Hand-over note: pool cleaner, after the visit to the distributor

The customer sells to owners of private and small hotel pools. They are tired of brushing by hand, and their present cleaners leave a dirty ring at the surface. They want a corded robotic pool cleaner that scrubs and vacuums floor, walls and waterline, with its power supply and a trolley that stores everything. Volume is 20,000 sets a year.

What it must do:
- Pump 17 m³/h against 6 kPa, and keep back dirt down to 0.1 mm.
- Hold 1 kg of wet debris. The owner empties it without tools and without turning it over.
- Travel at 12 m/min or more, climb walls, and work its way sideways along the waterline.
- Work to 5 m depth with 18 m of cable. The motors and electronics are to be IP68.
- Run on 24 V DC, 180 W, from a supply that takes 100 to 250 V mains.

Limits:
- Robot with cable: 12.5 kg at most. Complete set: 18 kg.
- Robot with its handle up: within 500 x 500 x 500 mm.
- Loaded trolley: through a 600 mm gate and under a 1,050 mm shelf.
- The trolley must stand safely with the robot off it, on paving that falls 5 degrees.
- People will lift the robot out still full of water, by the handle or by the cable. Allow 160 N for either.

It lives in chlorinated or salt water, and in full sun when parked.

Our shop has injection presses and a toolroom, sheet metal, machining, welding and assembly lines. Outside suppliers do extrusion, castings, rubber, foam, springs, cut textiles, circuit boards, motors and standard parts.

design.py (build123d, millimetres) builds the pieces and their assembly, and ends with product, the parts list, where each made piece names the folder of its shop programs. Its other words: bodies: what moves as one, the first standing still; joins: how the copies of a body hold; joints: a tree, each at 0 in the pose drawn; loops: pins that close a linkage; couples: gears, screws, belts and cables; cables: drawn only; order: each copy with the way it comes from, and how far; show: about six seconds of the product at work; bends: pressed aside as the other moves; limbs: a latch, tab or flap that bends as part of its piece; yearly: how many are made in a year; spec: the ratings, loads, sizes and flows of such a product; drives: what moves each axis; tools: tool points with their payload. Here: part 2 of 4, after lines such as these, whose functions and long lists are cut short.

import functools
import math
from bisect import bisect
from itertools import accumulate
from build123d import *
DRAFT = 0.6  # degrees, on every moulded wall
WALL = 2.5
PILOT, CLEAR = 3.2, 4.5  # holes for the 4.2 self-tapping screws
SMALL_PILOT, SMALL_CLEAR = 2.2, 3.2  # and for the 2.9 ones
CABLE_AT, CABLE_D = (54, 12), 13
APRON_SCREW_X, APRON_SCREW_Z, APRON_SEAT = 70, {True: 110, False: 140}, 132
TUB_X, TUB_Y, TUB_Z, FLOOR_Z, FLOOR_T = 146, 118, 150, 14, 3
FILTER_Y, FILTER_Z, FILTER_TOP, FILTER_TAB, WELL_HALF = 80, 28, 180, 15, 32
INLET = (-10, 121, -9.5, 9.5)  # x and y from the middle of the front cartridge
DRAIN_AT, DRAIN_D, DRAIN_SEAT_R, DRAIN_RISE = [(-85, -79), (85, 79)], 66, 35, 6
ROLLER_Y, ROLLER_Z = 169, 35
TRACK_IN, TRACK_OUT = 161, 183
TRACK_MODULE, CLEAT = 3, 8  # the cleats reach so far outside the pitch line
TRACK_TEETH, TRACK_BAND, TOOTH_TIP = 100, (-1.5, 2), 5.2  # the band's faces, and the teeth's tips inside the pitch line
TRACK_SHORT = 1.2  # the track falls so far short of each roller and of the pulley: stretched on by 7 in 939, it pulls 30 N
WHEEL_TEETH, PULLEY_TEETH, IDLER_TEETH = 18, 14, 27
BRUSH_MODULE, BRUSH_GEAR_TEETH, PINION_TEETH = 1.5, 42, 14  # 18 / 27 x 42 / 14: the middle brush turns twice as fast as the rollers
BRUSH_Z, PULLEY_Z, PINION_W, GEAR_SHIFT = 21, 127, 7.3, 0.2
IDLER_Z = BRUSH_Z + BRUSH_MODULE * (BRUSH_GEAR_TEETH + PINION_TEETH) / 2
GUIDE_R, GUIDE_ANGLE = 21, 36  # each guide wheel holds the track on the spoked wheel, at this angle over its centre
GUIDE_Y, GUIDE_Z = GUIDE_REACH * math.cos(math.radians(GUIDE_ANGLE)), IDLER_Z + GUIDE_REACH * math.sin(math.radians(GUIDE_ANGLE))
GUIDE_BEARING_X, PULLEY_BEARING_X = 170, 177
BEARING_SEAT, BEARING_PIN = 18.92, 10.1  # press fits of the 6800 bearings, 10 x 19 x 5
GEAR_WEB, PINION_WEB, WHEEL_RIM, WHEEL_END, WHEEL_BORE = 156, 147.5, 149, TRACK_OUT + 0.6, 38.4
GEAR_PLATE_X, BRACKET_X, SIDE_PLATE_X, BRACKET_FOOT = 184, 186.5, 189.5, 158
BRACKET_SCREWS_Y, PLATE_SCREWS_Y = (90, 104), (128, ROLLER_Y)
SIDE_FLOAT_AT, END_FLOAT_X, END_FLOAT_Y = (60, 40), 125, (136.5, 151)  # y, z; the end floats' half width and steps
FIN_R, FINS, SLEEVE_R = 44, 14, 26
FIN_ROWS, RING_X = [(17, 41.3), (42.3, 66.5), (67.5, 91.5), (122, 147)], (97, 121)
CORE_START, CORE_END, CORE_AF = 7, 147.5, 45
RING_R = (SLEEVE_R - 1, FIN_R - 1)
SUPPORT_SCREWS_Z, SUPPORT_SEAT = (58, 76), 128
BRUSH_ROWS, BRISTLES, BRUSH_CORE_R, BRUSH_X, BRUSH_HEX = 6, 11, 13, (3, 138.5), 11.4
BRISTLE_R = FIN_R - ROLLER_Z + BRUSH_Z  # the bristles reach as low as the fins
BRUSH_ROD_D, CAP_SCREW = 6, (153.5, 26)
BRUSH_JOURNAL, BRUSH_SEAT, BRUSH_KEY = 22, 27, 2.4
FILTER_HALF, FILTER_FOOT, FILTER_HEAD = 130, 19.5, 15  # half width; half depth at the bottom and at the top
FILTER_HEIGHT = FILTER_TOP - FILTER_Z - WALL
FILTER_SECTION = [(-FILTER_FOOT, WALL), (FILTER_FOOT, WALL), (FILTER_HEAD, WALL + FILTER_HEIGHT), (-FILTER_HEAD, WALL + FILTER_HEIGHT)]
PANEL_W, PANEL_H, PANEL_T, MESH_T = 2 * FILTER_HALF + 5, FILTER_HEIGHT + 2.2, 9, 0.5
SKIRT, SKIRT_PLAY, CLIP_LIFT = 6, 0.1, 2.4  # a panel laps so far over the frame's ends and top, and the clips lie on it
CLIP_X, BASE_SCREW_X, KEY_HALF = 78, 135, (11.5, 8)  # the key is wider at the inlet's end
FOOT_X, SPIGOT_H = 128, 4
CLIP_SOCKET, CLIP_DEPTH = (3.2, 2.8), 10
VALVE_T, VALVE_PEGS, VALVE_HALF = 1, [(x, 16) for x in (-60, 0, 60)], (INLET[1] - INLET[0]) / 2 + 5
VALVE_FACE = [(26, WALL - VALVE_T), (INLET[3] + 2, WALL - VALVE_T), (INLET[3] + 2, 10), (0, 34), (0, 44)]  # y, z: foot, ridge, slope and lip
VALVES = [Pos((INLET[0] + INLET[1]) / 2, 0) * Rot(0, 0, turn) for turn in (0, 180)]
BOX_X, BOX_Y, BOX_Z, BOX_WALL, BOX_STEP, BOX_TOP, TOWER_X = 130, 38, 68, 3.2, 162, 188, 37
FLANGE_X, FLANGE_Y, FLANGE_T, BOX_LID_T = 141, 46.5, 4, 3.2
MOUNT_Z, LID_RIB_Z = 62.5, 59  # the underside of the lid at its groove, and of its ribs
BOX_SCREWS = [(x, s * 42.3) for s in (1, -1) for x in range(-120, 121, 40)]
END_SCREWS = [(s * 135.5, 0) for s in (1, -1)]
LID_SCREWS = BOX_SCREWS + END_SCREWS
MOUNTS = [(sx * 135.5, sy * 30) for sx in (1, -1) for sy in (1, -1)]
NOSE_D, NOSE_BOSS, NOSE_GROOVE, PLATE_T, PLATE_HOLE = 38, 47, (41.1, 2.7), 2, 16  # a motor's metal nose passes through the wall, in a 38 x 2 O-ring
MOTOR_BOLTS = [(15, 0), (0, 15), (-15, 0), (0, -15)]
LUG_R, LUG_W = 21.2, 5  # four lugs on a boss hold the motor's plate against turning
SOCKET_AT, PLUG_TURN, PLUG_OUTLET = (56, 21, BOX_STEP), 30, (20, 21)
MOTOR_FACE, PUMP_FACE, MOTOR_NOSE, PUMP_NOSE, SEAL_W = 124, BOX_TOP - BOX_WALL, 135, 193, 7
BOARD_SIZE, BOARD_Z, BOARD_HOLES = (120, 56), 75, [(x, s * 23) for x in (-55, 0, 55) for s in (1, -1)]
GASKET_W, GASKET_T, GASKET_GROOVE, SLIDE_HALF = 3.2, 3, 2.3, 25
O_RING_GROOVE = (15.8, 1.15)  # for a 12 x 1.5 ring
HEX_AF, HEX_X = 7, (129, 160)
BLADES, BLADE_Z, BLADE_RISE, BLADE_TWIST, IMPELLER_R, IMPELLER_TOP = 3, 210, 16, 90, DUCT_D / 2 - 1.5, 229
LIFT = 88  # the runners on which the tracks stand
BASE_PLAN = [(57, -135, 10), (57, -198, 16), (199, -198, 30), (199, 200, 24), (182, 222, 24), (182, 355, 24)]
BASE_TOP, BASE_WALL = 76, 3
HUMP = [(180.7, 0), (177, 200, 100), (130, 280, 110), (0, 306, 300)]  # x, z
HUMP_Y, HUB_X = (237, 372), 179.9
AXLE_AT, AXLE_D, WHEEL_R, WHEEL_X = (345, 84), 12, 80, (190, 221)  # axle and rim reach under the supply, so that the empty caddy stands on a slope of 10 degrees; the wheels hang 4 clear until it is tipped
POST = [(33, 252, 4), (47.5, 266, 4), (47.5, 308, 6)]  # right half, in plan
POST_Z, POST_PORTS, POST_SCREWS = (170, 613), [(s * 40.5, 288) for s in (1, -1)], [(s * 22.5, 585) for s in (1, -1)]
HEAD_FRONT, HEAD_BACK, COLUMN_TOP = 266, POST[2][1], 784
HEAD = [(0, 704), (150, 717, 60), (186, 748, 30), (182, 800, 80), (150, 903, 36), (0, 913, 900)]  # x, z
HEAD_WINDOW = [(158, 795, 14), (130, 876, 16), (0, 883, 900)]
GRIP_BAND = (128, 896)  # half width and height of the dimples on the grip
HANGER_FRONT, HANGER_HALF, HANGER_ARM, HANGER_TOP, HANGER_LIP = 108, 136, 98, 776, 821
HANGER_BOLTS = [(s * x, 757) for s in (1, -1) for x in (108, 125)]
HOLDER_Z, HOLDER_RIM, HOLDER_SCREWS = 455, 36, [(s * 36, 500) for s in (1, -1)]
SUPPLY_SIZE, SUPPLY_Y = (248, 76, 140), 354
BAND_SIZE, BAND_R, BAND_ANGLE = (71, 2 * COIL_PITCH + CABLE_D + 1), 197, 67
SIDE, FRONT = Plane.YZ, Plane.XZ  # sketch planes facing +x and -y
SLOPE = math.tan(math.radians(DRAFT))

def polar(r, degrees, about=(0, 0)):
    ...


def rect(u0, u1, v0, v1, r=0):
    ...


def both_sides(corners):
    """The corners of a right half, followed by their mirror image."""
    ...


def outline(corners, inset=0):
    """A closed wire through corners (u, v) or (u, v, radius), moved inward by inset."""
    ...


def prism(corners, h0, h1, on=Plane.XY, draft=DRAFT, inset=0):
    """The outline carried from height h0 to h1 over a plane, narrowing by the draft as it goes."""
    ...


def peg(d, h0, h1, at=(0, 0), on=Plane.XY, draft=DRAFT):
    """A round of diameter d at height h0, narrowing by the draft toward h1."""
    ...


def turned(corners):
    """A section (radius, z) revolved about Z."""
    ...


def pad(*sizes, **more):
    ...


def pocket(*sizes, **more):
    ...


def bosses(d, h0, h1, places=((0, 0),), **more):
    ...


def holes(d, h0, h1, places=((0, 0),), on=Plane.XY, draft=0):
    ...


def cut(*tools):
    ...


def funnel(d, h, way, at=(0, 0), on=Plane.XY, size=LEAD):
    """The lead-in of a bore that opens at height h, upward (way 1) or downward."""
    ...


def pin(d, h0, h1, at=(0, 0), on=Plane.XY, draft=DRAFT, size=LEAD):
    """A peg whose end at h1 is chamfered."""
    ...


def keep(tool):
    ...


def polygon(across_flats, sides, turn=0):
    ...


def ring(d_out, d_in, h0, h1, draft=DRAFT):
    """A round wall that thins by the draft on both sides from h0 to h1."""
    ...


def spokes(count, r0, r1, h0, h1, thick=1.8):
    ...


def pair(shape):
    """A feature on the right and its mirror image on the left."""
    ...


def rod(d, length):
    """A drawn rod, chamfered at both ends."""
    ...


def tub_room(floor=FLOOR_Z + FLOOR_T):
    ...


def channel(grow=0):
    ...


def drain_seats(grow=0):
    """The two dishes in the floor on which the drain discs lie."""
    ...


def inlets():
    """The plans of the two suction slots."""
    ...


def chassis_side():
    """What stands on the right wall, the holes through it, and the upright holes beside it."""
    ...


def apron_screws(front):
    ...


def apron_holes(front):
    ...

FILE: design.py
@functools.cache
def make_chassis():
    """The tub from which the pump draws: it holds the cartridges and the motor unit, and carries the running gear."""
    floor = FLOOR_Z + FLOOR_T
    with BuildPart() as tub:
        with BuildSketch(Plane.XY.offset(FLOOR_Z)):
            RectangleRounded(2 * TUB_X, 2 * TUB_Y, 8)
        extrude(amount=TUB_Z - FLOOR_Z)
        ribs = [prism(rect(side * 136, side * 150, y - 1.6, y + 1.6), floor - 1, 100)  # they guide a cartridge by its two unlike keys, so that it goes in one way only
                for side, half in zip((1, -1), KEY_HALF) for y in (-FILTER_Y - half - 1.8, -FILTER_Y + half + 1.8)]
        ribs += pair(prism(rect(140.2, 150, -FILTER_Y - 1.3, -FILTER_Y + 1.3), floor - 1, 60))
        ribs += [prism(rect(-FOOT_X - 1.2, -FOOT_X + 1.2, -FILTER_Y - 24, -FILTER_Y + 24), floor - 1, FILTER_Z - SPIGOT_H)]
        cut(tub_room() - [channel(2.7), *drain_seats(FLOOR_T - 0.2), *ribs, *(Rot(0, 0, 180) * rib for rib in ribs), *(prism(plan, floor - 1, FILTER_Z, inset=-WALL) for plan in inlets()),
                          *(peg(9.2, 45, MOUNT_Z, at) for at in MOUNTS)])
        solid, through, upright = chassis_side()
        add([s for feature in solid for s in pair(feature)])
        web = prism(rect(-1.3, 1.3, -45, 45), 53, FLOOR_Z) - prism(rect(-BRUSH_CORE_R - 1, BRUSH_CORE_R + 1, -10, BRUSH_Z + BRUSH_CORE_R + 1, BRUSH_CORE_R), -3, 3, SIDE, 0)  # between the brush's halves
        cut(channel() - web, *(prism(plan, FLOOR_Z, FILTER_Z) for plan in inlets()))
        cut(*(s for feature in through + upright for s in pair(feature)))
        holes(PILOT, MOUNT_Z, MOUNT_Z - 10.2, MOUNTS, draft=DRAFT)
        cut(*drain_seats())
        holes(6, FLOOR_Z + DRAIN_RISE, floor + DRAIN_RISE, DRAIN_AT)
        holes(14, FLOOR_Z, floor + DRAIN_RISE, [polar(19, 60 * k, at) for at in DRAIN_AT for k in range(6)], draft=-DRAFT)
        for front, way in ((True, 1), (False, -1)):
            supports = [(0, z) for z in SUPPORT_SCREWS_Z]
            bosses(10, way * (TUB_Y - 1), way * APRON_SEAT, apron_screws(front), on=FRONT)
            cut(*apron_holes(front))
            bosses(9, way * (TUB_Y - 1), way * SUPPORT_SEAT, supports, on=FRONT)
            holes(PILOT, way * SUPPORT_SEAT, way * (TUB_Y - 1), supports, FRONT, DRAFT)
    return tub.part


def make_end_float():
    """It fills the room between the tub's end and an apron, on the apron's two bosses, and trims the robot to 4 N under water, where the jet presses it on a wall with 10"""
    places, (low, high) = [(s * APRON_SCREW_X, 0) for s in (1, -1)], END_FLOAT_Y
    with BuildPart() as block:
        pad(rect(-END_FLOAT_X, END_FLOAT_X, -26, 27, 3), TUB_Y + 0.3, low, draft=1)
        pad(rect(0.5 - END_FLOAT_X, END_FLOAT_X - 0.5, -25.5, 5.5, 3), low, high, draft=1)
        holes(9.4, TUB_Y, low, places, draft=DRAFT)
        cut(*pair(prism(rect(APRON_SCREW_X - 5, APRON_SCREW_X + 5, -5, 15, 4.9), low, high, draft=-1)))
    return block.part


def make_drain_disc():
    """An umbrella valve: suction holds it in its dish, and it sags open when the robot is lifted out."""
    rim, stud = DRAIN_RISE * (DRAIN_SEAT_R - DRAIN_D / 2) / (DRAIN_SEAT_R - 6), DRAIN_RISE + FLOOR_T - 0.2
    with BuildPart() as disc:
        add(turned([(0, DRAIN_RISE - 2.6), (5, DRAIN_RISE - 2.6), (DRAIN_D / 2 - 1.5, -0.6), (DRAIN_D / 2, -0.6), (DRAIN_D / 2, rim), (6, DRAIN_RISE), (3, DRAIN_RISE),
                    (3, stud), (4.2, stud), (4.2, stud + 1), (2, stud + 4), (0, stud + 4)]))
        holes(2, 0, DRAIN_RISE)
    return disc.part


# ---------------------------------------------------------------- track and gears
def pitch_r(teeth):
    return TRACK_MODULE * teeth / 2


TRACK_ROUND = [((ROLLER_Y - TRACK_SHORT, ROLLER_Z), pitch_r(WHEEL_TEETH)), ((GUIDE_Y, GUIDE_Z), -GUIDE_R - CLEAT), ((0, PULLEY_Z - TRACK_SHORT), pitch_r(PULLEY_TEETH)),
               ((-GUIDE_Y, GUIDE_Z), -GUIDE_R - CLEAT), ((TRACK_SHORT - ROLLER_Y, ROLLER_Z), pitch_r(WHEEL_TEETH))]  # centres and pitch radii, negative where the cleats run on the wheel


def track_line(out=0):
    """The track's pitch line in (y, z), or a line so far outside it, from the middle of the lower run."""
    normals = []
    for (a, ra), (b, rb) in zip(TRACK_ROUND[-1:] + TRACK_ROUND, TRACK_ROUND):
        normals.append(math.degrees(math.atan2(b[1] - a[1], b[0] - a[0]) - math.acos((ra - rb) / math.dist(a, b))))
    edges, start = [], (0, ROLLER_Z - pitch_r(WHEEL_TEETH) - out)
    last = start
    for (centre, r), on, off in zip(TRACK_ROUND, normals, normals[1:] + normals[:1]):
        sweep = (off - on) % 360 - 360 * (r < 0)
        arc = [polar(r + out, on + sweep * k / 2, centre) for k in range(3)]
        edges += [Edge.make_line(last, arc[0]), Edge.make_three_point_arc(*arc)]
        last = arc[2]
    return Wire(edges + [Edge.make_line(last, start)])


@functools.cache
def track_teeth():
    """Where each inner tooth lies on the pitch line; every second one has a cleat behind it."""
    line = track_line()
    return [Location(line.position_at(k / TRACK_TEETH), math.degrees(math.atan2((way := line.tangent_at(k / TRACK_TEETH)).Y, way.X))) for k in range(TRACK_TEETH)]


def mesh_angle(centre):
    """The angle at which a wheel's first gap lies under a tooth of the track."""
    near = min(track_teeth(), key=lambda tooth: round(math.dist(tuple(tooth.position)[:2], centre), 2)).position
    return math.degrees(math.atan2(near.Y - centre[1], near.X - centre[0]))


def make_track():
    """TPU of 95 Shore A, at its free length."""
    inner, outer = TRACK_BAND
    bevelled = prism([(-CLEAT - 1, TRACK_IN), (0, TRACK_IN), (0, TRACK_OUT), (3 - CLEAT, TRACK_OUT), (-CLEAT - 1, TRACK_OUT - 4)], -5, 5, SIDE, 0)
    cleat = prism([(-1.8, -CLEAT), (1.8, -CLEAT), (3.3, 0.7 - outer), (-3.3, 0.7 - outer)], TRACK_IN, TRACK_OUT, draft=0) & bevelled
    with BuildPart() as track:
        with BuildSketch(Plane.XY.offset(TRACK_IN)):
            add(Face(track_line(outer), [track_line(inner)]))
            with Locations(*track_teeth()):
                Polygon((-2.4, -inner - 0.3), (2.4, -inner - 0.3), (1.1, TOOTH_TIP), (-1.1, TOOTH_TIP), align=None)
        extrude(amount=TRACK_OUT - TRACK_IN)
        with Locations(*track_teeth()[::2]):
            add(cleat)
    return track.part


def cogs(teeth):
    """The outline of a wheel for the track's inner teeth, with its first gap on x."""
    tip, root = pitch_r(teeth) + TRACK_BAND[0] - 0.1, pitch_r(teeth) - TOOTH_TIP - 0.2
    gap = [(tip, -3), (root, -1.6), (root, 1.6), (tip, 3)]
    return [polar(r, 360 * k / teeth + math.degrees(half / r)) for k in range(teeth) for r, half in gap]


def spur(teeth, shift):
    """An involute gear of the brush drive, 20 degrees, with 0.25 of backlash and its first tooth on x."""
    m, pressure = BRUSH_MODULE, math.radians(20)
    base, root, tip = m * teeth / 2 * math.cos(pressure), m * (teeth / 2 - 1.25 + shift), m * (teeth / 2 + 1 + shift)
    involute = lambda a: math.tan(a) - a
    half = lambda r: math.degrees((math.pi / 2 + 2 * shift * math.tan(pressure) - 0.125 / m) / teeth + involute(pressure) - involute(math.acos(min(base / r, 1))))
    flank_r = [root, max(base, root + 0.3) * 0.55 + tip * 0.45 - 0.4, tip]
    edges = []
    for k in range(teeth):
        rise, fall, following = ([polar(r, 360 * n / teeth + s * half(r)) for r in flank_r] for n, s in ((k, -1), (k, 1), (k + 1, -1)))
        edges += [Edge.make_three_point_arc(*rise), Edge.make_line(rise[2], fall[2]), Edge.make_three_point_arc(*fall[::-1]), Edge.make_line(fall[0], following[0])]
    return Face(Wire(edges))


def make_pulley():
    """It drives the track. It is moulded onto the hexagon pin, whose flats so bear over their whole length, and its outer end runs on a ball bearing."""
    web = PULLEY_BEARING_X - 3.5
    with BuildPart() as pulley:
        pad(cogs(PULLEY_TEETH), TRACK_IN, TRACK_OUT)
        holes(26.4, TRACK_IN, web, draft=DRAFT)
        holes(26.4, TRACK_OUT, web + WALL, draft=DRAFT)
        add(ring(23, 16.5, web + WALL, PULLEY_BEARING_X + 5))
        holes(BEARING_SEAT, PULLEY_BEARING_X, PULLEY_BEARING_X + 5)
        cut(funnel(BEARING_SEAT, PULLEY_BEARING_X + 5, 1))
        add(pin(14.4, web, 143))
        spokes(3, 6, 13.8, web, TRACK_IN + 1)
        spokes(3, 6, 9.5, web, 153.3)
        cut(make_hex_pin())
        holes(8.6, web + WALL, HEX_X[1] + 2.8, draft=DRAFT)
    return pulley.part


def make_hex_pin():
    with BuildPart() as pin:
        with BuildSketch(Plane.XY.offset(HEX_X[0])):
            Polygon(*polygon(HEX_AF, 6, 30), align=None)
        extrude(amount=HEX_X[1] - HEX_X[0])
    return pin.part


def make_guide_wheel():
    seat = GUIDE_BEARING_X
    with BuildPart() as wheel:
        add([ring(2 * GUIDE_R, 2 * GUIDE_R - 5, seat, end) for end in (TRACK_IN, TRACK_OUT)])
        add(peg(2 * GUIDE_R - 3, seat - WALL, seat, draft=0) - peg(16.5, seat - WALL, seat, draft=0))
        add(peg(24, seat, seat + 5) - peg(BEARING_SEAT, seat, seat + 5, draft=0))
        spokes(6, 11, GUIDE_R - 2, seat, seat + 4.5)
        cut(funnel(BEARING_SEAT, seat + 5, 1))
    return wheel.part


def make_compound_gear():
    """The spoked wheel that the track turns, with the gear for the middle brush behind it."""
    web = GEAR_WEB
    with BuildPart() as gear:
        pad(cogs(IDLER_TEETH), web, TRACK_OUT - 1)
        holes(65.6, TRACK_OUT - 1, web + WALL, draft=DRAFT)
        extrude(Pos(0, 0, web) * spur(BRUSH_GEAR_TEETH, -GEAR_SHIFT), amount=8, dir=(0, 0, -1))
        holes(54, web - 8, web, draft=DRAFT)
        bosses(17.6, web, SIDE_PLATE_X - 0.3)
        bosses(17.6, web, TUB_X + 0.3)
        spokes(9, 8, 33.6, web + 1, TRACK_OUT - 3)
        holes(12.8, TUB_X, SIDE_PLATE_X, draft=DRAFT)
        cut(funnel(12.8, TUB_X + 0.3, -1))
    return gear.part


def make_gear_plate():
    """The clear cover over pulley and guide wheels, which carries the pulley's bearing."""
    guides, top, seat = [(s * GUIDE_Y, GUIDE_Z) for s in (1, -1)], GEAR_PLATE_X + 2, GUIDE_BEARING_X + 5
    with BuildPart() as plate:
        with BuildSketch(Plane.XY.offset(GEAR_PLATE_X)):
            with Locations((0, PULLEY_Z)):
                Circle(30)
            with Locations((0, GUIDE_Z - 2)):
                SlotCenterToCenter(2 * GUIDE_Y, 36)
        extrude(amount=2)
        bosses(12.6, GEAR_PLATE_X, seat, guides)
        holes(8.8, top, seat + WALL, guides, draft=DRAFT)
        holes(CLEAR, seat, top, guides)
        bosses(12.6, GEAR_PLATE_X, PULLEY_BEARING_X + 5, [(0, PULLEY_Z)])
        add(pin(BEARING_PIN, PULLEY_BEARING_X + 5, PULLEY_BEARING_X, (0, PULLEY_Z)))
        holes(6, top, PULLEY_BEARING_X, [(0, PULLEY_Z)], draft=DRAFT)
    return plate.part


def make_side_plate():
    with BuildPart() as plate:
        pad(both_sides([(135, 13, 6), (145, 20, 10), (186, 20, 12), (186, 52, 14), (120, 60, 60), (50, 79, 60)]), SIDE_PLATE_X, SIDE_PLATE_X + 2, draft=0)
        pad(rect(-76, 76, 14, 16), SIDE_PLATE_X, TRACK_IN + 2)  # it shields the gears from below
        add(pin(7.1, SIDE_PLATE_X, SIDE_PLATE_X - 6, (0, IDLER_Z)))
        holes(3, SIDE_PLATE_X - 6, SIDE_PLATE_X, [(0, IDLER_Z)])
        holes(CLEAR, SIDE_PLATE_X, SIDE_PLATE_X + 2, [(s * y, ROLLER_Z) for s in (1, -1) for y in PLATE_SCREWS_Y])
        for y in (-100, -33, 33, 100):
            pocket(rect(y - 6, y + 6, 17, 20), SIDE_PLATE_X, SIDE_PLATE_X + 2, draft=0)
    return plate.part


def make_end_bracket():
    """It reaches round the track and carries the outer end of a roller."""
    foot, screws = rect(BRACKET_SCREWS_Y[0] - 10, BRACKET_SCREWS_Y[1] + 10, -15, 15, 4), [(y, 0) for y in PLATE_SCREWS_Y]
    with BuildPart() as bracket:
        pad([(78, -17, 5), (140, -17, 30), (ROLLER_Y + 15, -14, 13), (ROLLER_Y + 15, 14, 13), (140, 17, 30), (78, 17, 5)], BRACKET_X, SIDE_PLATE_X, draft=0)
        pad(foot, BRACKET_X, BRACKET_FOOT)
        pocket(foot, SIDE_PLATE_X, BRACKET_FOOT + 3, inset=WALL)
        pad(rect(BRACKET_SCREWS_Y[1] + 9, PLATE_SCREWS_Y[0] - 3, -1.2, 1.2), BRACKET_X, 178)
        bosses(9, BRACKET_X, 177, screws[:1])
        add(pin(10.6, BRACKET_X, 163, screws[1]))  # the roller's journal
        holes(PILOT, SIDE_PLATE_X, 177, screws[:1], draft=DRAFT)
        holes(PILOT + 0.2, SIDE_PLATE_X, 163, screws[1:], draft=DRAFT)
        holes(CLEAR, BRACKET_FOOT, BRACKET_FOOT + 3, [(y, 0) for y in BRACKET_SCREWS_Y])
    return bracket.part


def make_side_float():
    with BuildPart() as block:
        pad(rect(-16, 16, -20, 26, 3), TUB_X + 0.3, SIDE_PLATE_X - 0.3, draft=1)
        holes(9.4, TUB_X, 167, draft=DRAFT)
    return block.part


# ---------------------------------------------------------------- rollers
def core_outside(inset=0):
    return prism(polygon(CORE_AF, 8), CORE_START, CORE_END, inset=inset)


def make_roller_core():
    """An octagonal tube, which turns the sleeve and is turned by the track wheel's spigot."""
    with BuildPart() as core:
        add(core_outside())
        pocket(polygon(CORE_AF - 5.3, 8), CORE_END, CORE_START)
        bosses(66, CORE_START - WALL, CORE_START, draft=0)
        bosses(17, CORE_START, 21)
        holes(12.5, CORE_START - WALL, 21, draft=DRAFT)
        cut(funnel(12.5, CORE_START - WALL, -1))
    return core.part


def make_fin_sleeve():
    with BuildPart() as sleeve:
        with BuildSketch(Plane.XY.offset(CORE_START + 0.2)):
            Circle(SLEEVE_R)
        extrude(amount=CORE_END - CORE_START - 0.2)
        bosses(64, 9, 11, draft=0)
        for z0, z1 in FIN_ROWS:
            with BuildSketch(Plane.XY.offset(z0)):
                with PolarLocations(0, FINS):
                    Polygon((SLEEVE_R - 0.5, -1.2), (FIN_R, -0.7), (FIN_R, 0.7), (SLEEVE_R - 0.5, 1.2), align=None)
            extrude(amount=z1 - z0)
        cut(core_outside(0.3))  # it is stretched onto the core
    return sleeve.part


def make_climbing_ring():
    with BuildPart() as foam:
        with BuildSketch(Plane.XY.offset(RING_X[0])):
            Circle(RING_R[1])
            Circle(RING_R[0], mode=Mode.SUBTRACT)
        extrude(amount=RING_X[1] - RING_X[0])
    return foam.part


def make_track_wheel():
    face, web = TRACK_IN - 0.5, TRACK_IN - 3
    with BuildPart() as wheel:
        add(turned([(31.5, WHEEL_RIM), (34, WHEEL_RIM), (33.8, face, 2.5), (0, face), (0, web), (31.3, web)]))
        pad(cogs(WHEEL_TEETH), face, WHEEL_END)
        holes(WHEEL_BORE, WHEEL_END, face, draft=DRAFT)
        cut(funnel(WHEEL_BORE, WHEEL_END, 1))
        bosses(15.6, face, BRACKET_X - 0.7)
        pad(polygon(CORE_AF - 3, 8), web, CORE_END)
        pad(polygon(CORE_AF - 5.22, 8), CORE_END, 130)
        pocket(polygon(CORE_AF - 9, 8), 130, web)
        spokes(6, 7, WHEEL_BORE / 2 + 0.5, face, TRACK_OUT - 7)
        holes(11, BRACKET_X, web, draft=DRAFT)
        cut(funnel(11, BRACKET_X - 0.7, 1))
    return wheel.part


def make_wheel_flange():
    face = WHEEL_END
    with BuildPart() as flange:
        add(turned([(8, face), (30, face), (30, face + 2.2, 1), (8, face + 2.2)]))
        add(ring(WHEEL_BORE + 0.08, WHEEL_BORE - 4, face, face - 6))  # pressed into the wheel
    return flange.part


def make_centre_support():
    """It stands between the two halves of a roller; drawn with the roller's axis on Z and the chassis toward -x."""
    seat, wall = SUPPORT_SEAT - ROLLER_Y, TUB_Y - ROLLER_Y
    top = SUPPORT_SCREWS_Z[1] - ROLLER_Z + 7
    with BuildPart() as support:
        for way in (1, -1):
            pad([(13, -12, 11), (13, 12, 11), (seat, 16), (wall, 16), (wall, -12, 2)], 0, way * 2, draft=0)
            pad(rect(seat, seat + 3.2, -11, top), 0, way * 7)
            bosses(15, 0, way * 4.2)
            add(pin(12.1, way * 4.2, way * 20))
            holes(7.2, 0, way * 20, draft=-DRAFT)
        holes(CLEAR, seat - 1, seat + 5, [(z - ROLLER_Z, 0) for z in SUPPORT_SCREWS_Z], SIDE)
    return support.part

# ---------------------------------------------------------------- middle brush
def brush_section():
    """The outline of the brush core, with a T-slot for each row of bristles."""
    slot = [(BRUSH_CORE_R - 1.2, -5.3), (BRUSH_CORE_R - 0.3, -2.8), (BRUSH_CORE_R, -1.1), (11.3, -1.1), (11.3, -2.5), (8.8, -2.5)]
    slot += [(u, -v) for u, v in reversed(slot)]
    return [polar(math.hypot(u, v), 360 * k / BRUSH_ROWS + math.degrees(math.atan2(v, u))) for k in range(BRUSH_ROWS) for u, v in slot]


def make_brush_core():
    with BuildPart() as core:
        with BuildSketch(Plane.XY.offset(BRUSH_X[0])):
            Polygon(*brush_section(), align=None)
            Polygon(*polygon(BRUSH_HEX, 6), align=None, mode=Mode.SUBTRACT)
        extrude(amount=BRUSH_X[1] - BRUSH_X[0])
    return core.part


def make_bristle_strip():
    """A comb of soft stems with heads that stand out sideways; x is the radius."""
    pitch, foot = 12, [(8.8, 2.6), (11.2, 2.6), (11.2, 1), (15, 1)]  # the foot is squeezed into its slot
    with BuildPart() as strip:
        with BuildSketch(Plane.XY.offset(BRUSH_X[0])):
            Polygon(*[(u, -v) for u, v in foot], *reversed(foot), align=None)
        extrude(amount=BRISTLES * pitch)
        with Locations(*((0, 0, BRUSH_X[0] + pitch * (k + 0.5)) for k in range(BRISTLES))):
            with Locations(((15 + BRISTLE_R - 3) / 2, 0)):
                Box(BRISTLE_R - 18, 2, 7)
            with Locations((BRISTLE_R - 1.5, 0)):
                Box(3, 6, 10.5)
    return strip.part


def make_brush_pinion():
    web = PINION_WEB
    with BuildPart() as pinion:
        extrude(Pos(0, 0, web) * spur(PINION_TEETH, GEAR_SHIFT), amount=PINION_W, dir=(0, 0, 1))
        holes(12.5, web + PINION_W, web, draft=DRAFT)
        add(pin(BRUSH_JOURNAL, web, BRUSH_X[1], size=0.4))  # its journal
        holes(BRUSH_JOURNAL - 4.4, BRUSH_X[1], web - WALL, draft=DRAFT)
        pad(polygon(BRUSH_HEX + 0.22, 6), web - WALL, 124)  # its taper wedges in the core
        holes(6.6, 124, web - WALL, draft=DRAFT)
    return pinion.part


def make_brush_bearing():
    """A whole ring between chassis and cap, which is changed when it is worn. Its key stands in the chassis, with an ear outside the wall"""
    start, end = BRUSH_X[1] + 0.3, PINION_WEB - 0.2
    with BuildPart() as bearing:
        bosses(BRUSH_SEAT + 0.04, end, start)
        holes(BRUSH_JOURNAL + 0.25, end, start)
        pad(rect(-BRUSH_KEY / 2, BRUSH_KEY / 2, BRUSH_SEAT / 2 - 1, BRUSH_SEAT / 2 + 1.8), end, start)
        pad(rect(-BRUSH_KEY, BRUSH_KEY, BRUSH_SEAT / 2 - 1, BRUSH_SEAT / 2 + 4), end, TUB_X + 0.05)
        cut(funnel(BRUSH_JOURNAL + 0.25, end, 1, size=0.4))
    return bearing.part


def make_brush_bush():
    with BuildPart() as bush:
        bosses(2 * BRUSH_CORE_R, 0.2, BRUSH_X[0], draft=0)
        pad(polygon(BRUSH_HEX + 0.08, 6), BRUSH_X[0], 16)
        holes(6.5, 0, 16, draft=DRAFT)
    return bush.part


def make_brush_rod():
    """It keeps the two halves of the middle brush in line."""
    return rod(BRUSH_ROD_D, 289)


def make_brush_cap():
    """It holds the middle brush's end bearing in the chassis, and shields the pinion."""
    plan, ears = rect(136.5, 158, -16, 16, 1), [(CAP_SCREW[0], s * CAP_SCREW[1]) for s in (1, -1)]
    with BuildPart() as cap:
        pad(plan, FLOOR_Z, 0)
        keep(peg(BRUSH_SEAT + 6, 130, 160, (0, BRUSH_Z), SIDE, 0))
        pad(rect(TUB_X, 159, -32, 32, 4), FLOOR_Z - WALL, FLOOR_Z, draft=0)
        pad(plan, FLOOR_Z, BRUSH_Z)
        cut((peg(BRUSH_SEAT, 130, PINION_WEB - 0.15, (0, BRUSH_Z), SIDE, 0) + peg(BRUSH_SEAT - 1.4, 130, 156, (0, BRUSH_Z), SIDE, 0)) & prism(rect(120, PINION_WEB + PINION_W + 0.4, -20, 20), BRUSH_Z, 0))
        holes(CLEAR, 0, FLOOR_Z, ears)
    return cap.part


# ---------------------------------------------------------------- cartridges, drawn from the underside of their base
def clip_sockets(grow=0):
    """The openings in the frame's top through which the clips' legs snap."""
    top, (x, y) = FILTER_TOP - FILTER_Z, CLIP_SOCKET
    return pair(prism(rect(CLIP_X - x, CLIP_X + x, -y, y), top - CLIP_DEPTH, top, draft=-DRAFT, inset=-grow))


def frame_end(key_half):
    """What stands on the frame's right end: the key, the finger rest and their ribs."""
    top, wall, lap = FILTER_TOP - FILTER_Z, FILTER_HALF - 1, FILTER_HEAD - SKIRT - 0.5
    key, latch = rect(-key_half, key_half, WALL, 50, 2), rect(-9, 9, 88, 118, 3)
    return (prism(key, wall, 140, SIDE) - prism(key, 140, FILTER_HALF, SIDE, inset=2.3)).fuse(
        prism(latch, wall, 138, SIDE) - prism(latch, 138, FILTER_HALF, SIDE, inset=2.2), prism(rect(-3.4, 3.4, 4, 15), wall, 139, SIDE),
        *(prism(rect(s * 6 - 1, s * 6 + 1, 49, 89), wall, 134, SIDE) for s in (1, -1)), prism(rect(-lap, lap, top - 2, top), wall, 134, SIDE))


def make_cartridge_frame():
    top = FILTER_TOP - FILTER_Z
    with BuildPart() as frame:
        pad(FILTER_SECTION, -FILTER_HALF, FILTER_HALF, SIDE, 0)
        pocket(rect(-FILTER_HALF + 2, FILTER_HALF - 2, -40, 40), WALL, top - WALL)
        pad(rect(-15, 15, -8, 8, 2), top, top + FILTER_TAB)  # the tab that it is lifted by
        pocket(rect(-12.8, 12.8, -5.8, 5.8, 1), top - WALL, top + FILTER_TAB - 2.2)
        add(clip_sockets(1.8))
        cut(*clip_sockets())
        add([frame_end(KEY_HALF[0]), frame_end(KEY_HALF[1]).mirror(SIDE)])
        holes(SMALL_PILOT, WALL, 14, [(s * BASE_SCREW_X, 0) for s in (1, -1)], draft=DRAFT)
    return frame.part


def make_cartridge_base():
    """Its spigot laps over the chassis' inlet collar, and it stands on that and a foot. The valve's two lips lie on its ridge and gables."""
    edge, slot = FILTER_FOOT + MESH_T + PANEL_T + 0.1, rect(*INLET, 1)
    (foot, floor), _, (ridge, eaves), (_, apex), _ = VALVE_FACE
    roof = prism(both_sides([(ridge, floor), (ridge, eaves), (0.5, apex - 1)]), -FILTER_HALF, FILTER_HALF, SIDE, 0, 0.05)
    with BuildPart() as base:
        pad(rect(-FILTER_HALF - 3, FILTER_HALF + 3, -edge - 2.2, edge + 2.2, 2), 0, 9)
        pocket(rect(-FILTER_HALF - 5, FILTER_HALF + 5, -edge, edge), WALL, 10, draft=-DRAFT)
        add([prism(rect(0, side * 139.5, 0.3 - half, half - 0.3, 2), 0, WALL, draft=0) for side, half in zip((1, -1), KEY_HALF)])
        add(VALVES[0] * prism(rect(-VALVE_HALF, VALVE_HALF, -foot, foot), floor, WALL, draft=0, inset=-0.2), mode=Mode.SUBTRACT)
        add(prism(slot, floor, apex, inset=-2) & (roof + prism(slot, floor, eaves, draft=0, inset=-3)))
        pocket(rect(INLET[0], INLET[1], -ridge - 1, ridge + 1), eaves, apex, draft=-DRAFT, inset=0.1)
        add([place * peg(3, floor, floor + 3, at) for place in VALVES for at in VALVE_PEGS])
        pad(slot, 0, -SPIGOT_H, inset=-WALL - 2)
        pocket(slot, 0, -SPIGOT_H, draft=-DRAFT, inset=-WALL - 0.1)
        pocket(slot, -SPIGOT_H, 1 - SPIGOT_H, draft=40, inset=-WALL - 0.8)
        pad(rect(-FOOT_X - 1, -FOOT_X + 1, -24, 24), 0, -SPIGOT_H)
        pocket(slot, 0, eaves)
        holes(SMALL_CLEAR, 0, WALL, [(s * BASE_SCREW_X, 0) for s in (1, -1)])
    return base.part


def make_inlet_valve():
    """One of two soft lips, which press on each other until the flow parts them."""
    foot, root, ridge, apex, tip = VALVE_FACE
    section = [foot, root, ridge, (-0.05, apex[1]), (-0.1, tip[1]), (VALVE_T - 0.1, tip[1]), (VALVE_T, apex[1] + 0.2), (ridge[0] + VALVE_T, ridge[1] + 0.2), (root[0] + VALVE_T, WALL), (foot[0], WALL)]
    with BuildPart() as lip:
        pad(section, -VALVE_HALF, VALVE_HALF, SIDE, 0)
        holes(2.8, foot[1], WALL, VALVE_PEGS)  # it is stretched over the base's pegs, and a panel stands on its foot
    return lip.part


def make_filter_panel():
    """The black frame, moulded onto its mesh. A clogged mesh, 10 kPa, lifts its edges by 2.5 at most, so its skirt stays over the cartridge frame."""
    slope = math.atan2(PANEL_H - 14, PANEL_W - 14)
    edge = rect(-PANEL_W / 2, PANEL_W / 2, 0, PANEL_H)
    middle, top = (0, PANEL_H / 2, 0), MESH_T + PANEL_T
    with BuildPart() as panel:
        pad(edge, MESH_T, top)
        pocket(edge, MESH_T + WALL, top, draft=-DRAFT, inset=3)
        pocket(rect(6 - FILTER_HALF, FILTER_HALF - 6, 7, FILTER_HEIGHT - 6), MESH_T, MESH_T + WALL, draft=0)
        with Locations(*(Location(middle, turn) for turn in (0, 180))):
            pad(rect(10.5, PANEL_W / 2 - 1.5, -1.85, 1.85), MESH_T, top)
        with Locations(*(Location(middle, turn + way * math.degrees(slope)) for turn in (0, 180) for way in (1, -1))):
            pad(rect(10.5, (PANEL_W - 5) / 2 / math.cos(slope), -1.85, 1.85), MESH_T, top)
        pad(rect(-2, 2, 1.5, PANEL_H - 1.5), MESH_T, top)
        add(Pos(middle) * ring(24, 18, MESH_T, top))
        add(prism(edge, MESH_T, -SKIRT) - prism(rect(-FILTER_HALF, FILTER_HALF, -5, FILTER_HEIGHT + 0.05), MESH_T, -SKIRT, draft=-DRAFT, inset=-SKIRT_PLAY) - prism(rect(-200, 200, -5, 0.4), MESH_T, -SKIRT, draft=-DRAFT))
        with BuildSketch(Plane.XY.offset(MESH_T)):
            with Locations((CLIP_X, PANEL_H + 4), (-CLIP_X, PANEL_H + 4)):
                RectangleRounded(10, 12, 2)
        extrude(amount=3)
    return panel.part


def make_filter_mesh():
    with BuildPart() as mesh:
        with BuildSketch():
            with Locations((0, FILTER_HEIGHT / 2)):
                RectangleRounded(2 * FILTER_HALF - 1, FILTER_HEIGHT - 1, 1)
        extrude(amount=MESH_T)
    return mesh.part


def make_panel_clip():
    """It draws the tabs of both panels in to the frame, into which its two legs snap."""
    x, y, depth = CLIP_SOCKET[0] - 0.1, CLIP_SOCKET[1] - 0.3, CLIP_DEPTH + CLIP_LIFT
    barb = [(x - 0.5, -depth - 3.4), (x + 0.65, -depth - 1), (x + 0.65, -depth - 0.4), (x - 0.5, -depth + 0.25)]
    with BuildPart() as clip:
        with BuildSketch():
            RectangleRounded(16, 2 * FILTER_HEAD + 16, 5)
            with Locations((0, FILTER_HEAD + 1.45), (0, -FILTER_HEAD - 1.45)):
                Rectangle(10.5, 4, mode=Mode.SUBTRACT)
        extrude(amount=3)
        pad(rect(-1.2, 1.2, -9, 9, 1), 3, 8)
        add(pair(prism(rect(x - 1.5, x, -y, y), 0, -depth - 3.5) + prism(barb, -y + 0.5, y - 0.5, FRONT, 0)))
    return clip.part


# ---------------------------------------------------------------- motor unit
def box_shape(inset=0):
    low, tower = (prism(rect(-half, half, -BOX_Y, BOX_Y, 6), BOX_Z, top - inset, inset=inset) for half, top in ((BOX_X, BOX_STEP), (TOWER_X + 3, BOX_TOP)))
    return low + tower


def nose_boss(start, end, at=(0, 0), on=Plane.XY):
    """The boss round a motor's nose, with the lugs that stand in the notches of its plate."""
    place = on.location * Pos(*at)
    lug = prism(rect(LUG_R, NOSE_BOSS / 2 - 0.4, -LUG_W / 2, LUG_W / 2), end - 1, end + PLATE_T)
    return peg(NOSE_BOSS, start, end, at, on) + [place * Rot(0, 0, 45 + 90 * k) * lug for k in range(4)]


def nose_bore(start, end, at=(0, 0), on=Plane.XY):
    """The bore for a motor's nose, and the O-ring's groove, which opens outward."""
    d, depth = NOSE_GROOVE
    return [peg(NOSE_D + 0.2, start, end, at, on, -DRAFT), peg(d, end - depth, end, at, on, 0), funnel(d, end, 1, at, on, 0.4)]


def motor_bores():
    return nose_bore(MOTOR_FACE, MOTOR_NOSE, (0, PULLEY_Z), SIDE)


@functools.cache
def make_motor_box():
    """The sealed housing of the three motors and the board, open at the bottom. No screw passes through its wall."""
    flange, roof = BOX_Z + FLANGE_T, BOX_TOP - BOX_WALL
    end = [nose_boss(BOX_X - 2, MOTOR_NOSE, (0, PULLEY_Z), SIDE),
           prism(rect(-SLIDE_HALF, SLIDE_HALF, flange - 1, flange + 0.6), BOX_X - 2, FLANGE_X - 0.3, SIDE), prism(rect(-3.2, 3.2, flange - 1, flange + 9), BOX_X - 2, FLANGE_X - 2, SIDE)]
    with BuildPart() as box:
        add(box_shape())
        pad(rect(-FLANGE_X, FLANGE_X, -FLANGE_Y, FLANGE_Y, 6), BOX_Z, flange)
        bosses(6, flange, flange + 7, BOX_SCREWS)
        add([prism(rect(x - 0.9, x + 0.9, *sorted((y * 0.86, y * 0.96))), flange, flange + 6) for x, y in BOX_SCREWS])
        add(nose_boss(BOX_TOP, PUMP_NOSE))
        bosses(26, BOX_STEP, BOX_STEP + 5, [SOCKET_AT[:2]])
        add([s for feature in end for s in pair(feature)])
        cut(box_shape(BOX_WALL), *(s for bore in motor_bores() for s in pair(bore)))
        cut(*nose_bore(roof, PUMP_NOSE))
        holes(21, BOX_STEP, BOX_STEP + 5, [SOCKET_AT[:2]], draft=-DRAFT)
        holes(O_RING_GROOVE[0], BOX_STEP - O_RING_GROOVE[1], BOX_STEP, [SOCKET_AT[:2]])
        holes(12.2, BOX_STEP - BOX_WALL, BOX_STEP, [SOCKET_AT[:2]], draft=DRAFT)
        holes(SMALL_PILOT + 0.15, BOX_Z, flange + 7, LID_SCREWS, draft=DRAFT)
        holes(CLEAR, BOX_Z, flange, MOUNTS, draft=DRAFT)
    return box.part


GASKET_LINE = rect(-BOX_X - 0.5, BOX_X + 0.5, -BOX_Y - 0.5, BOX_Y + 0.5, 6.5)


def make_box_lid():
    """A bead keeps the wall whole under the gasket's groove; a rib under it and a cross rib at each screw keep the squeeze even."""
    under, middle = BOX_Z - BOX_LID_T, GASKET_W / 2
    band = lambda half, z0, z1, draft: prism(GASKET_LINE, z0, z1, draft=draft, inset=middle - half) - prism(GASKET_LINE, z0, z1, draft=-draft, inset=middle + half)
    with BuildPart() as plate:
        pad(rect(-FLANGE_X, FLANGE_X, -FLANGE_Y, FLANGE_Y, 6), BOX_Z, under)
        add([band(4.2, under, MOUNT_Z, DRAFT), band(1, MOUNT_Z, LID_RIB_Z, DRAFT)])
        add([prism(rect(x - 1, x + 1, -y, y), under, LID_RIB_Z) for x, y in BOX_SCREWS if y > 0])
        add(pair(prism(rect(BOX_SCREWS[-1][0], END_SCREWS[0][0], -1, 1), under, LID_RIB_Z)))
        bosses(6.4, under, LID_RIB_Z, LID_SCREWS)
        bosses(9, under, MOUNT_Z, MOUNTS)
        cut(band(middle + 0.9, BOX_Z, BOX_Z - GASKET_GROOVE, 0))
        bosses(6, BOX_Z, BOARD_Z, BOARD_HOLES)
        add([prism(rect(x - 1.1, x + 1.1, -32, 32), BOX_Z, BOX_Z + 6) for x in (-108, -90, -72, 72, 90, 108)])
        pad(rect(-67.2, -64.8, -30, 30), BOX_Z, BOX_Z + 18)  # it fences the sachet in under the left motor
        holes(SMALL_PILOT, BOARD_Z, under + 1.6, BOARD_HOLES, draft=DRAFT)
        holes(SMALL_CLEAR, BOX_Z, LID_RIB_Z, LID_SCREWS, draft=-DRAFT)
        holes(CLEAR, BOX_Z, MOUNT_Z, MOUNTS, draft=-DRAFT)
    return plate.part


def make_box_gasket():
    with BuildPart() as gasket:
        with BuildSketch():
            add(Face(outline(GASKET_LINE), [outline(GASKET_LINE, GASKET_W)]))
        extrude(amount=GASKET_T)
    return gasket.part


def make_motor_seat():
    """A wedge that takes up the draft of the box's end wall, so that the gearmotor is clamped square and on solid plastic."""
    wall = lambda v: BOX_X - BOX_WALL - SLOPE * (PULLEY_Z + v - BOX_Z)
    with BuildPart() as seat:
        with BuildSketch(Plane.XY.offset(MOTOR_FACE)):
            RectangleRounded(62.6, 56, 6)
            Circle(NOSE_D / 2 + 0.1, mode=Mode.SUBTRACT)
        extrude(amount=3)
        pocket([(-30, wall(-30)), (30, wall(30)), (30, BOX_X), (-30, BOX_X)], -BOX_Y, BOX_Y, SIDE, 0)
    return seat.part


def make_motor_plate():
    """It is screwed down metal to metal on a motor's nose, shuts the O-ring and the shaft seal in, and gives the motor's heat to the water."""
    with BuildPart() as plate:
        with BuildSketch():
            Circle(NOSE_BOSS / 2)
            Circle(PLATE_HOLE / 2, mode=Mode.SUBTRACT)
            with Locations(*MOTOR_BOLTS):
                Circle(CLEAR / 2, mode=Mode.SUBTRACT)
        extrude(amount=PLATE_T)
        with PolarLocations(0, 4, 45):
            pocket(rect(LUG_R - 0.15, NOSE_BOSS, -LUG_W / 2 - 0.1, LUG_W / 2 + 0.1, 0.4), 0, PLATE_T, draft=0)
    return plate.part


def make_board():
    with BuildPart() as board:
        with BuildSketch():
            RectangleRounded(*BOARD_SIZE, 2)
            with Locations(*BOARD_HOLES):
                Circle(1.6, mode=Mode.SUBTRACT)
        extrude(amount=1.6)
    return board.part


def blade_sweep(corners):
    """A level section carried up along the impeller's left-hand helix, as far round as a blade reaches."""
    start = Pos(0, 0, BLADE_Z + 1.5 - BLADE_RISE / 8) * Rot(0, 0, -BLADE_TWIST / 8)
    helix = Solid.extrude_linear_with_rotation(Face(outline(corners)), (0, 0, 0), (0, 0, 1.25 * BLADE_RISE), 1.25 * BLADE_TWIST).moved(start)
    return (helix & prism([(0, 0), polar(50, 0), polar(50, 45), polar(50, BLADE_TWIST)], BLADE_Z, IMPELLER_TOP, draft=0)).mirror(FRONT)


def under_blades():
    """All that lies below the middle of the blades."""
    below = blade_sweep([(0.5, 0), polar(2 * IMPELLER_R, 0), polar(2 * IMPELLER_R, 55), polar(2 * IMPELLER_R, 110), polar(0.5, 110), polar(1, 55)])
    return [Rot(0, 0, 360 * k / BLADES) * below for k in range(BLADES)]


def make_impeller():
    """An axial screw of three blades with 64 of lead, on the flat of the pump's shaft: 17 m3/h against 6 kPa."""
    with BuildPart() as impeller:
        add(peg(15.4, BLADE_Z, IMPELLER_TOP) - under_blades())
        add([peg(15.3, IMPELLER_TOP, BLADE_Z) & room for room in under_blades()])  # the hub's draft turns round at each blade
        with PolarLocations(0, BLADES):
            add(blade_sweep([polar(6, -7.5), polar(IMPELLER_R, -7.5), polar(IMPELLER_R, 7.5), polar(6, 7.5)]))
        cut(peg(8.36, BLADE_Z, IMPELLER_TOP - 3) & prism(rect(-6, 3.2, -6, 6), BLADE_Z, IMPELLER_TOP))  # the shaft's flat
        cut(funnel(8.36, BLADE_Z, -1))
        holes(CLEAR, IMPELLER_TOP - 3, IMPELLER_TOP)
    return impeller.part


# ---------------------------------------------------------------- caddy
def softened(solid, radius, way=Axis.Z, end=-1):
    """The solid with the edges of its end face rounded."""
    return solid.fillet(radius, solid.faces().sort_by(way)[end].edges())


def base_shape(inset=0):
    slab = softened(prism(both_sides(BASE_PLAN), 0, BASE_TOP - inset, draft=1, inset=inset), 18 - inset)
    hump = prism(both_sides(HUMP), -HUMP_Y[1] - 9, -HUMP_Y[0] + 9, FRONT, 0, inset) & prism(rect(-200, 200, *HUMP_Y), 0, 330, draft=1, inset=inset)
    hump = hump.solid().fillet(8 - inset, [edge for edge in hump.edges() if edge.center().Z > 20 and edge.bounding_box().size.Y < 20])
    runner = prism(rect(TRACK_IN - 3, TRACK_OUT + 3, -178, 200, 5), 60, LIFT - inset, draft=1, inset=inset)
    return slab.fuse(hump, *pair(runner))


def under_base():
    """All below the base's rim, which is arched between the two front pads, and rises at the rear so that the caddy can be tipped onto its wheels."""
    arch = prism(both_sides([(46, -10), (44, 36, 6)]), -BASE_PLAN[0][1] - 10, -BASE_PLAN[0][1] + 5, FRONT, 0)
    return prism([(-300, -60), (450, -60), (450, 36), (348, 26), (336, 0), (-300, 0)], -300, 300, SIDE, 0) + arch


@functools.cache
def make_caddy_base():
    post, deck = both_sides(POST), BASE_TOP - 1
    ribs = [prism(rect(-210, 210, y - 1.2, y + 1.2), deck + 14, 40) for y in (-100, -20, 60, 140, 215)] + [prism(rect(x - 1.2, x + 1.2, -200, 215), deck, 44) for x in (-110, 0, 110)]
    with BuildPart() as base:
        add(base_shape())
        cut(base_shape(BASE_WALL) - [prism(post, POST_Z[0] - 3, 330, draft=-DRAFT, inset=-3.2), *ribs], under_base())
        add(pair(prism(rect(TRACK_OUT + 0.3, TRACK_OUT + 2.4, -170, 192, 1), LIFT, LIFT + 4)))  # the lips that guide the tracks
        pocket(post, POST_Z[0], 330, draft=-DRAFT, inset=-0.4)
        holes(CLEAR, POST_Z[0] - 3, POST_Z[0], POST_PORTS)
        holes(AXLE_D + 0.2, -190, 190, [AXLE_AT], SIDE)
    return base.part


def post_section():
    with BuildSketch() as section:
        add(Face(outline(both_sides(POST)), [outline(both_sides(POST), WALL)]))
        with Locations(*POST_PORTS):
            Circle(4.2)
        with Locations(*((x + math.copysign(4.2, x), y) for x, y in POST_PORTS)):
            Rectangle(2.4, 2.5)
        with Locations(*((x, HEAD_BACK - 5.5) for x, _ in HOLDER_SCREWS)):
            Rectangle(8.4, 9)
        with Locations(*POST_PORTS):
            Circle(PILOT / 2, mode=Mode.SUBTRACT)
    return section.sketch


def make_caddy_post():
    with BuildPart() as post:
        extrude(Pos(0, 0, POST_Z[0]) * post_section(), amount=POST_Z[1] - POST_Z[0], dir=(0, 0, 1))
        holes(CLEAR, -POST[0][1] + 1, -POST[0][1] - 4, POST_SCREWS, FRONT)
        holes(PILOT, -HEAD_BACK - 1, -HEAD_BACK + 12, HOLDER_SCREWS, FRONT)
    return post.part


def head_shape(inset=0):
    """The grip's loop, the column that carries on the post's outline, and the spigot that goes into the post."""
    loop = prism(both_sides(HEAD), -HEAD_BACK, -HEAD_FRONT - inset, FRONT, 1, inset) - prism(both_sides(HEAD_WINDOW), -HEAD_BACK, -HEAD_FRONT, FRONT, -1, -inset)
    section = both_sides([POST[0], (POST[1][0] - 0.5, *POST[1][1:]), (POST[2][0], HEAD_BACK + 9)])
    column = prism(section, 600, 800, draft=0, inset=inset) & prism(rect(-60, 60, POST_Z[1] + 0.05, COLUMN_TOP), -HEAD_BACK, -240, FRONT, inset=inset)
    spigot = prism(rect(-29.5, 29.5, POST_SCREWS[0][1] - 14, POST_Z[1] + 9), -HEAD_BACK, -POST[0][1] - WALL - inset, FRONT, inset=inset)
    return softened(loop.solid(), 9 - inset, Axis.Y, 0).fuse(column, spigot)


def behind_head(forward=0):
    """All behind the head's open back, which steps forward to a slim grip."""
    back = HEAD_BACK - WALL - 0.6 - forward
    return prism([(back, 480), (back, 775), (back - 24, 815), (back - 24, 990), (400, 990), (400, 480)], -260, 260, SIDE, 0)


def make_caddy_head():
    dimples = [(x, GRIP_BAND[1] - x * x / 2800 + 3.5 * row) for row in (-1, 0, 1) for x in range(-GRIP_BAND[0] + 2 * abs(row), GRIP_BAND[0] + 1, 4)]
    with BuildPart() as head:
        add(head_shape())
        ribs = [prism(rect(x - 1.1, x + 1.1, 700, 800), -HEAD_FRONT, -290, FRONT) for x in (-145, -85, 85, 145)]
        cut(head_shape(BASE_WALL) - [*ribs, *(peg(9, -POST[0][1], -POST[0][1] - 17, at, FRONT) for at in POST_SCREWS)], behind_head())
        holes(PILOT, -POST[0][1], -POST[0][1] - 17, POST_SCREWS, FRONT, DRAFT)
        holes(5.5, -HEAD_FRONT, -HEAD_FRONT - BASE_WALL, HANGER_BOLTS, FRONT)
        holes(2.4, -HEAD_FRONT, -HEAD_FRONT - 0.5, dimples, FRONT)
        pocket(rect(-28, 28, 695, COLUMN_TOP - 10, 1), -POST[0][1], -POST[0][1] - 0.7, FRONT)
    return head.part


def hanger_shape(inset=0):
    beam = HANGER_FRONT + 26
    plan = both_sides([(HANGER_HALF - 26, HANGER_FRONT, 14), (HANGER_HALF, beam - 4, 14), (HANGER_HALF, HEAD_FRONT + 0.2), (HANGER_ARM, HEAD_FRONT + 0.2), (HANGER_ARM, beam, 6)])
    arms = prism(both_sides([(HANGER_HALF + 2, 720), (HANGER_HALF + 1.5, HANGER_TOP - 12, 6), (HANGER_HALF - 12, HANGER_TOP, 8)]), -280, -100, FRONT, 0, inset)
    lip = prism(both_sides([(HANGER_HALF + 2, 720), (HANGER_HALF + 1, 786, 10), (HANGER_HALF - 27, HANGER_LIP, 6)]), -beam + 2, -100, FRONT, 0, inset) & prism(rect(-150, 150, 90, beam - 2), 720, 830, inset=inset)
    return prism(plan, 725, 830, inset=inset) & (arms + lip)


def under_hanger(lift=0):
    """All below the hanger's rim, which rises toward the front and is arched in the middle."""
    slope = prism([(40, 690), (300, 690), (300, 731 + lift), (40, 780 + lift)], -220, 220, SIDE, 0)
    return slope + prism(both_sides([(86, 740), (70, 783 + lift, 4)]), -300, -40, FRONT, 0)


def make_hanger():
    """The shelf on which the coiled cable hangs."""
    middle = (HANGER_ARM + HANGER_HALF) / 2
    lattice = [Pos(s * middle, y) * Rot(0, 0, turn) * prism(rect(-25, 25, -1.1, 1.1), HANGER_TOP, 735) for s in (1, -1) for y in (160, 198, 236) for turn in (35, -35)]
    lattice += [Pos(x, HANGER_FRONT + 12) * Rot(0, 0, 62 * (-1) ** k) * prism(rect(-14, 14, -1.3, 1.3), HANGER_LIP, 760) for k, x in enumerate(range(-77, 78, 22))]
    with BuildPart() as hanger:
        add(hanger_shape())
        cut(hanger_shape(WALL) - lattice, under_hanger())
        holes(5.5, -HEAD_FRONT - 1, -HEAD_FRONT + 4, HANGER_BOLTS, FRONT)
    return hanger.part


def make_supply_holder():
    """The tray behind the post"""
    plan, back = rect(-SUPPLY_SIZE[0] / 2 - 4, SUPPLY_SIZE[0] / 2 + 4, HEAD_BACK, SUPPLY_Y + SUPPLY_SIZE[1] / 2 + 4, 8), HEAD_BACK
    with BuildPart() as tray:
        pad(plan, HOLDER_Z + HOLDER_RIM, HOLDER_Z)
        pocket(plan, HOLDER_Z + HOLDER_RIM, HOLDER_Z + WALL, inset=BASE_WALL)
        pad(rect(-44, 44, back, back + BASE_WALL), HOLDER_Z + HOLDER_RIM, HOLDER_SCREWS[0][1] + 10)
        for x in range(-100, 101, 50):  # slots that drain it, from wall to wall
            pocket(rect(x - 5, x + 5, back + 4, plan[2][1] - 4, 4), HOLDER_Z, HOLDER_Z + WALL, draft=0)
        holes(CLEAR, -back + 1, -back - 4, HOLDER_SCREWS, FRONT)
    return tray.part


def make_caddy_wheel():
    inner, outer = WHEEL_X
    dish = lambda depth: turned([(WHEEL_R - depth, inner), (WHEEL_R - 0.6 - depth, outer - depth, 12 - depth), (WHEEL_R - 25 + depth / 3, outer - depth, 5 - depth),
                                 (WHEEL_R - 33 + depth / 3, outer - 6 - depth, 4 + depth), (0, outer - 6 - depth), (0, inner)])
    ribs = [Rot(0, 0, 45 * k) * prism(rect(6, WHEEL_R, -1.1, 1.1), outer, inner + 3) for k in range(8)]
    with BuildPart() as wheel:
        add(dish(0))
        cut(dish(BASE_WALL) - ribs)
        bosses(18.6, outer - 7, HUB_X)
        holes(AXLE_D + 0.3, outer - 6, HUB_X, draft=-DRAFT)
    return wheel.part


def make_caddy_axle():
    return rod(AXLE_D, 2 * WHEEL_X[1] + 4)


# ---------------------------------------------------------------- bought
@functools.cache
def make_screw(d, length, pointed=True):
    """A pan head screw with a cross recess."""
    head, height = {2.9: (5.5, 2.4), 4: (8, 3.1), 4.2: (8, 3.5), 5: (9.5, 3.7)}[d]
    tip = (0.1 * d, 0.8 * d) if pointed else (0.39 * d, 0.12 * d)
    with BuildPart() as screw:
        add(turned([(0, -length), (tip[0], -length), (d / 2, tip[1] - length), (d / 2, 0), (head / 2, 0), (head / 2, 0.55 * height), (0.32 * head, height), (0, height)]))
        with BuildSketch(Plane.XY.offset(height)):
            Rectangle(0.55 * head, 0.12 * head)
            Rectangle(0.12 * head, 0.55 * head)
        extrude(amount=-0.55 * height, mode=Mode.SUBTRACT)
    return screw.part


@functools.cache
def make_annulus(bore, outside, width):
    """A washer, a bearing's ring, or a shaft seal with the free sizes of its lip and rubber case."""
    with BuildPart() as annulus:
        with BuildSketch():
            Circle(outside / 2)
            Circle(bore / 2, mode=Mode.SUBTRACT)
        extrude(amount=width)
    return annulus.part


def make_nut():
    with BuildPart() as nut:
        pad(polygon(8, 6), 0, 4.7, draft=0)
        add(turned([(0, 4.7), (3.75, 4.7), (3.2, 6.2), (0, 6.2)]))
        holes(5, 0, 6.2)
    return nut.part


def motor_nose(face, end, shaft_d, seal_d):
    """The stainless nose of a motor, with the seat for its shaft seal and four blind threads."""
    add(pin(NOSE_D, face, end, draft=0, size=0.8))
    cut(peg(shaft_d + 0.1, face - 15, end, draft=0), peg(seal_d, end - SEAL_W, end, draft=0), funnel(seal_d, end, 1, size=0.8))
    holes(4, end - 8, end, MOTOR_BOLTS)


def make_gearmotor():
    with BuildPart() as motor:
        with BuildSketch(Plane.XY.offset(MOTOR_FACE)):
            RectangleRounded(58, 58, 8)
        extrude(amount=-8)
        add(turned([(0, 38), (18, 38), (18, 41), (26, 41, 2), (26, 90), (28, 90), (28, MOTOR_FACE - 8), (0, MOTOR_FACE - 8)]))
        motor_nose(MOTOR_FACE, MOTOR_NOSE, 12, 22)
    return motor.part


def make_gearmotor_shaft():
    with BuildPart() as shaft:
        add(pin(12, MOTOR_FACE - 14.9, 141, draft=0, size=1))
        pocket(polygon(HEX_AF + 0.1, 6, 30), HEX_X[0] - 0.2, 141, draft=0)
        cut(funnel(HEX_AF + 0.8, 141, 1))
    return shaft.part


def make_pump_motor():
    with BuildPart() as motor:
        add(turned([(0, 98), (12, 98), (12, 101), (30, 101, 2), (30, 114), (29, 114), (29, PUMP_FACE, 1), (0, PUMP_FACE)]))
        pad(rect(-6, 6, -32, 32, 1), 103, 112, draft=0)  # the brush holders
        motor_nose(PUMP_FACE, PUMP_NOSE, 8, 19)
    return motor.part


def make_pump_shaft():
    top = IMPELLER_TOP - 3
    with BuildPart() as shaft:
        add(pin(8, PUMP_FACE - 14.9, top, draft=0, size=0.8))
        pocket([(3, top), (3, BLADE_Z - 1), (4.5, BLADE_Z - 6), (4.5, top)], -6, 6, FRONT, 0)  # the flat runs out in a ramp, which the seal's lips slide over
        holes(4, top - 10, top)
    return shaft.part


def make_box_socket():
    with BuildPart() as socket:
        add(turned([(0, -7), (6, -7), (6, 0), (9.5, 0), (9.5, 2), (6, 2), (6, 11), (0, 11)]))
    return socket.part


def make_socket_nut():
    with BuildPart() as nut:
        pad(polygon(15, 6), -3, 0, draft=0)
        holes(12, -3, 0)
    return nut.part


def make_o_ring(bore, cord):
    with BuildPart() as o_ring:
        Torus((bore + cord) / 2, cord / 2)
    return o_ring.part

def make_box_plug():
    """An angled plug, moulded onto the cable."""
    with BuildPart() as plug:
        add(turned([(6, 2), (9.5, 2), (10, 3), (10, 13), (9, 13), (9, PLUG_OUTLET[1] + 9, 3), (0, PLUG_OUTLET[1] + 9), (0, 11.5), (6, 11.5)]))
        bosses(15, 0, PLUG_OUTLET[0], [(0, PLUG_OUTLET[1])], on=SIDE, draft=0)
    return plug.part


def make_sachet():
    with BuildPart() as sachet:
        pad(rect(-22, 22, -28, 28, 6), 0, 10, draft=0)
        fillet(sachet.faces().sort_by(Axis.Z)[-1].edges(), 4)
    return sachet.part


def make_swivel():
    with BuildPart() as swivel:
        add(turned([(0, -52), (10, -52), (13, -42, 3), (13, 28, 1), (8.1, 28), (8.1, 10), (0, 10)]))
        pad(polygon(27, 8), -26, 8, draft=0)
    return swivel.part


def make_swivel_rotor():
    with BuildPart() as rotor:
        add(turned([(0, 10.1), (8, 10.1), (8, 28.2), (12, 28.2), (12, 42, 3), (9, 52), (0, 52)]))
    return rotor.part


def make_cable_plug():
    """The keyed plug for the supply, with its locking ring."""
    with BuildPart() as plug:
        add(turned([(0, 0), (8.5, 0), (10.5, 8), (10.5, 18), (9, 19), (9, 25), (13.5, 26, 1), (13.5, 46, 1), (10, 46), (10, 56), (7.5, 56), (7.5, 48), (0, 48)]))
        with PolarLocations(13.5, 10):
            with Locations((0, 0, 36)):
                Box(2, 3, 16)
    return plug.part


def make_sleeve():
    with BuildPart() as sleeve:
        add(turned([(CABLE_D / 2, -28), (7.5, -28), (8.5, -20), (8.5, 20), (7.5, 28), (CABLE_D / 2, 28)]))
    return sleeve.part


def make_coil_band():
    """A tape drawn round all the turns of the coil."""
    with BuildPart() as band:
        with BuildSketch():
            RectangleRounded(BAND_SIZE[0] + 1, BAND_SIZE[1] + 1, CABLE_D / 2 + 0.5)
            RectangleRounded(*BAND_SIZE, CABLE_D / 2, mode=Mode.SUBTRACT)
        extrude(amount=14, both=True)
    return band.part
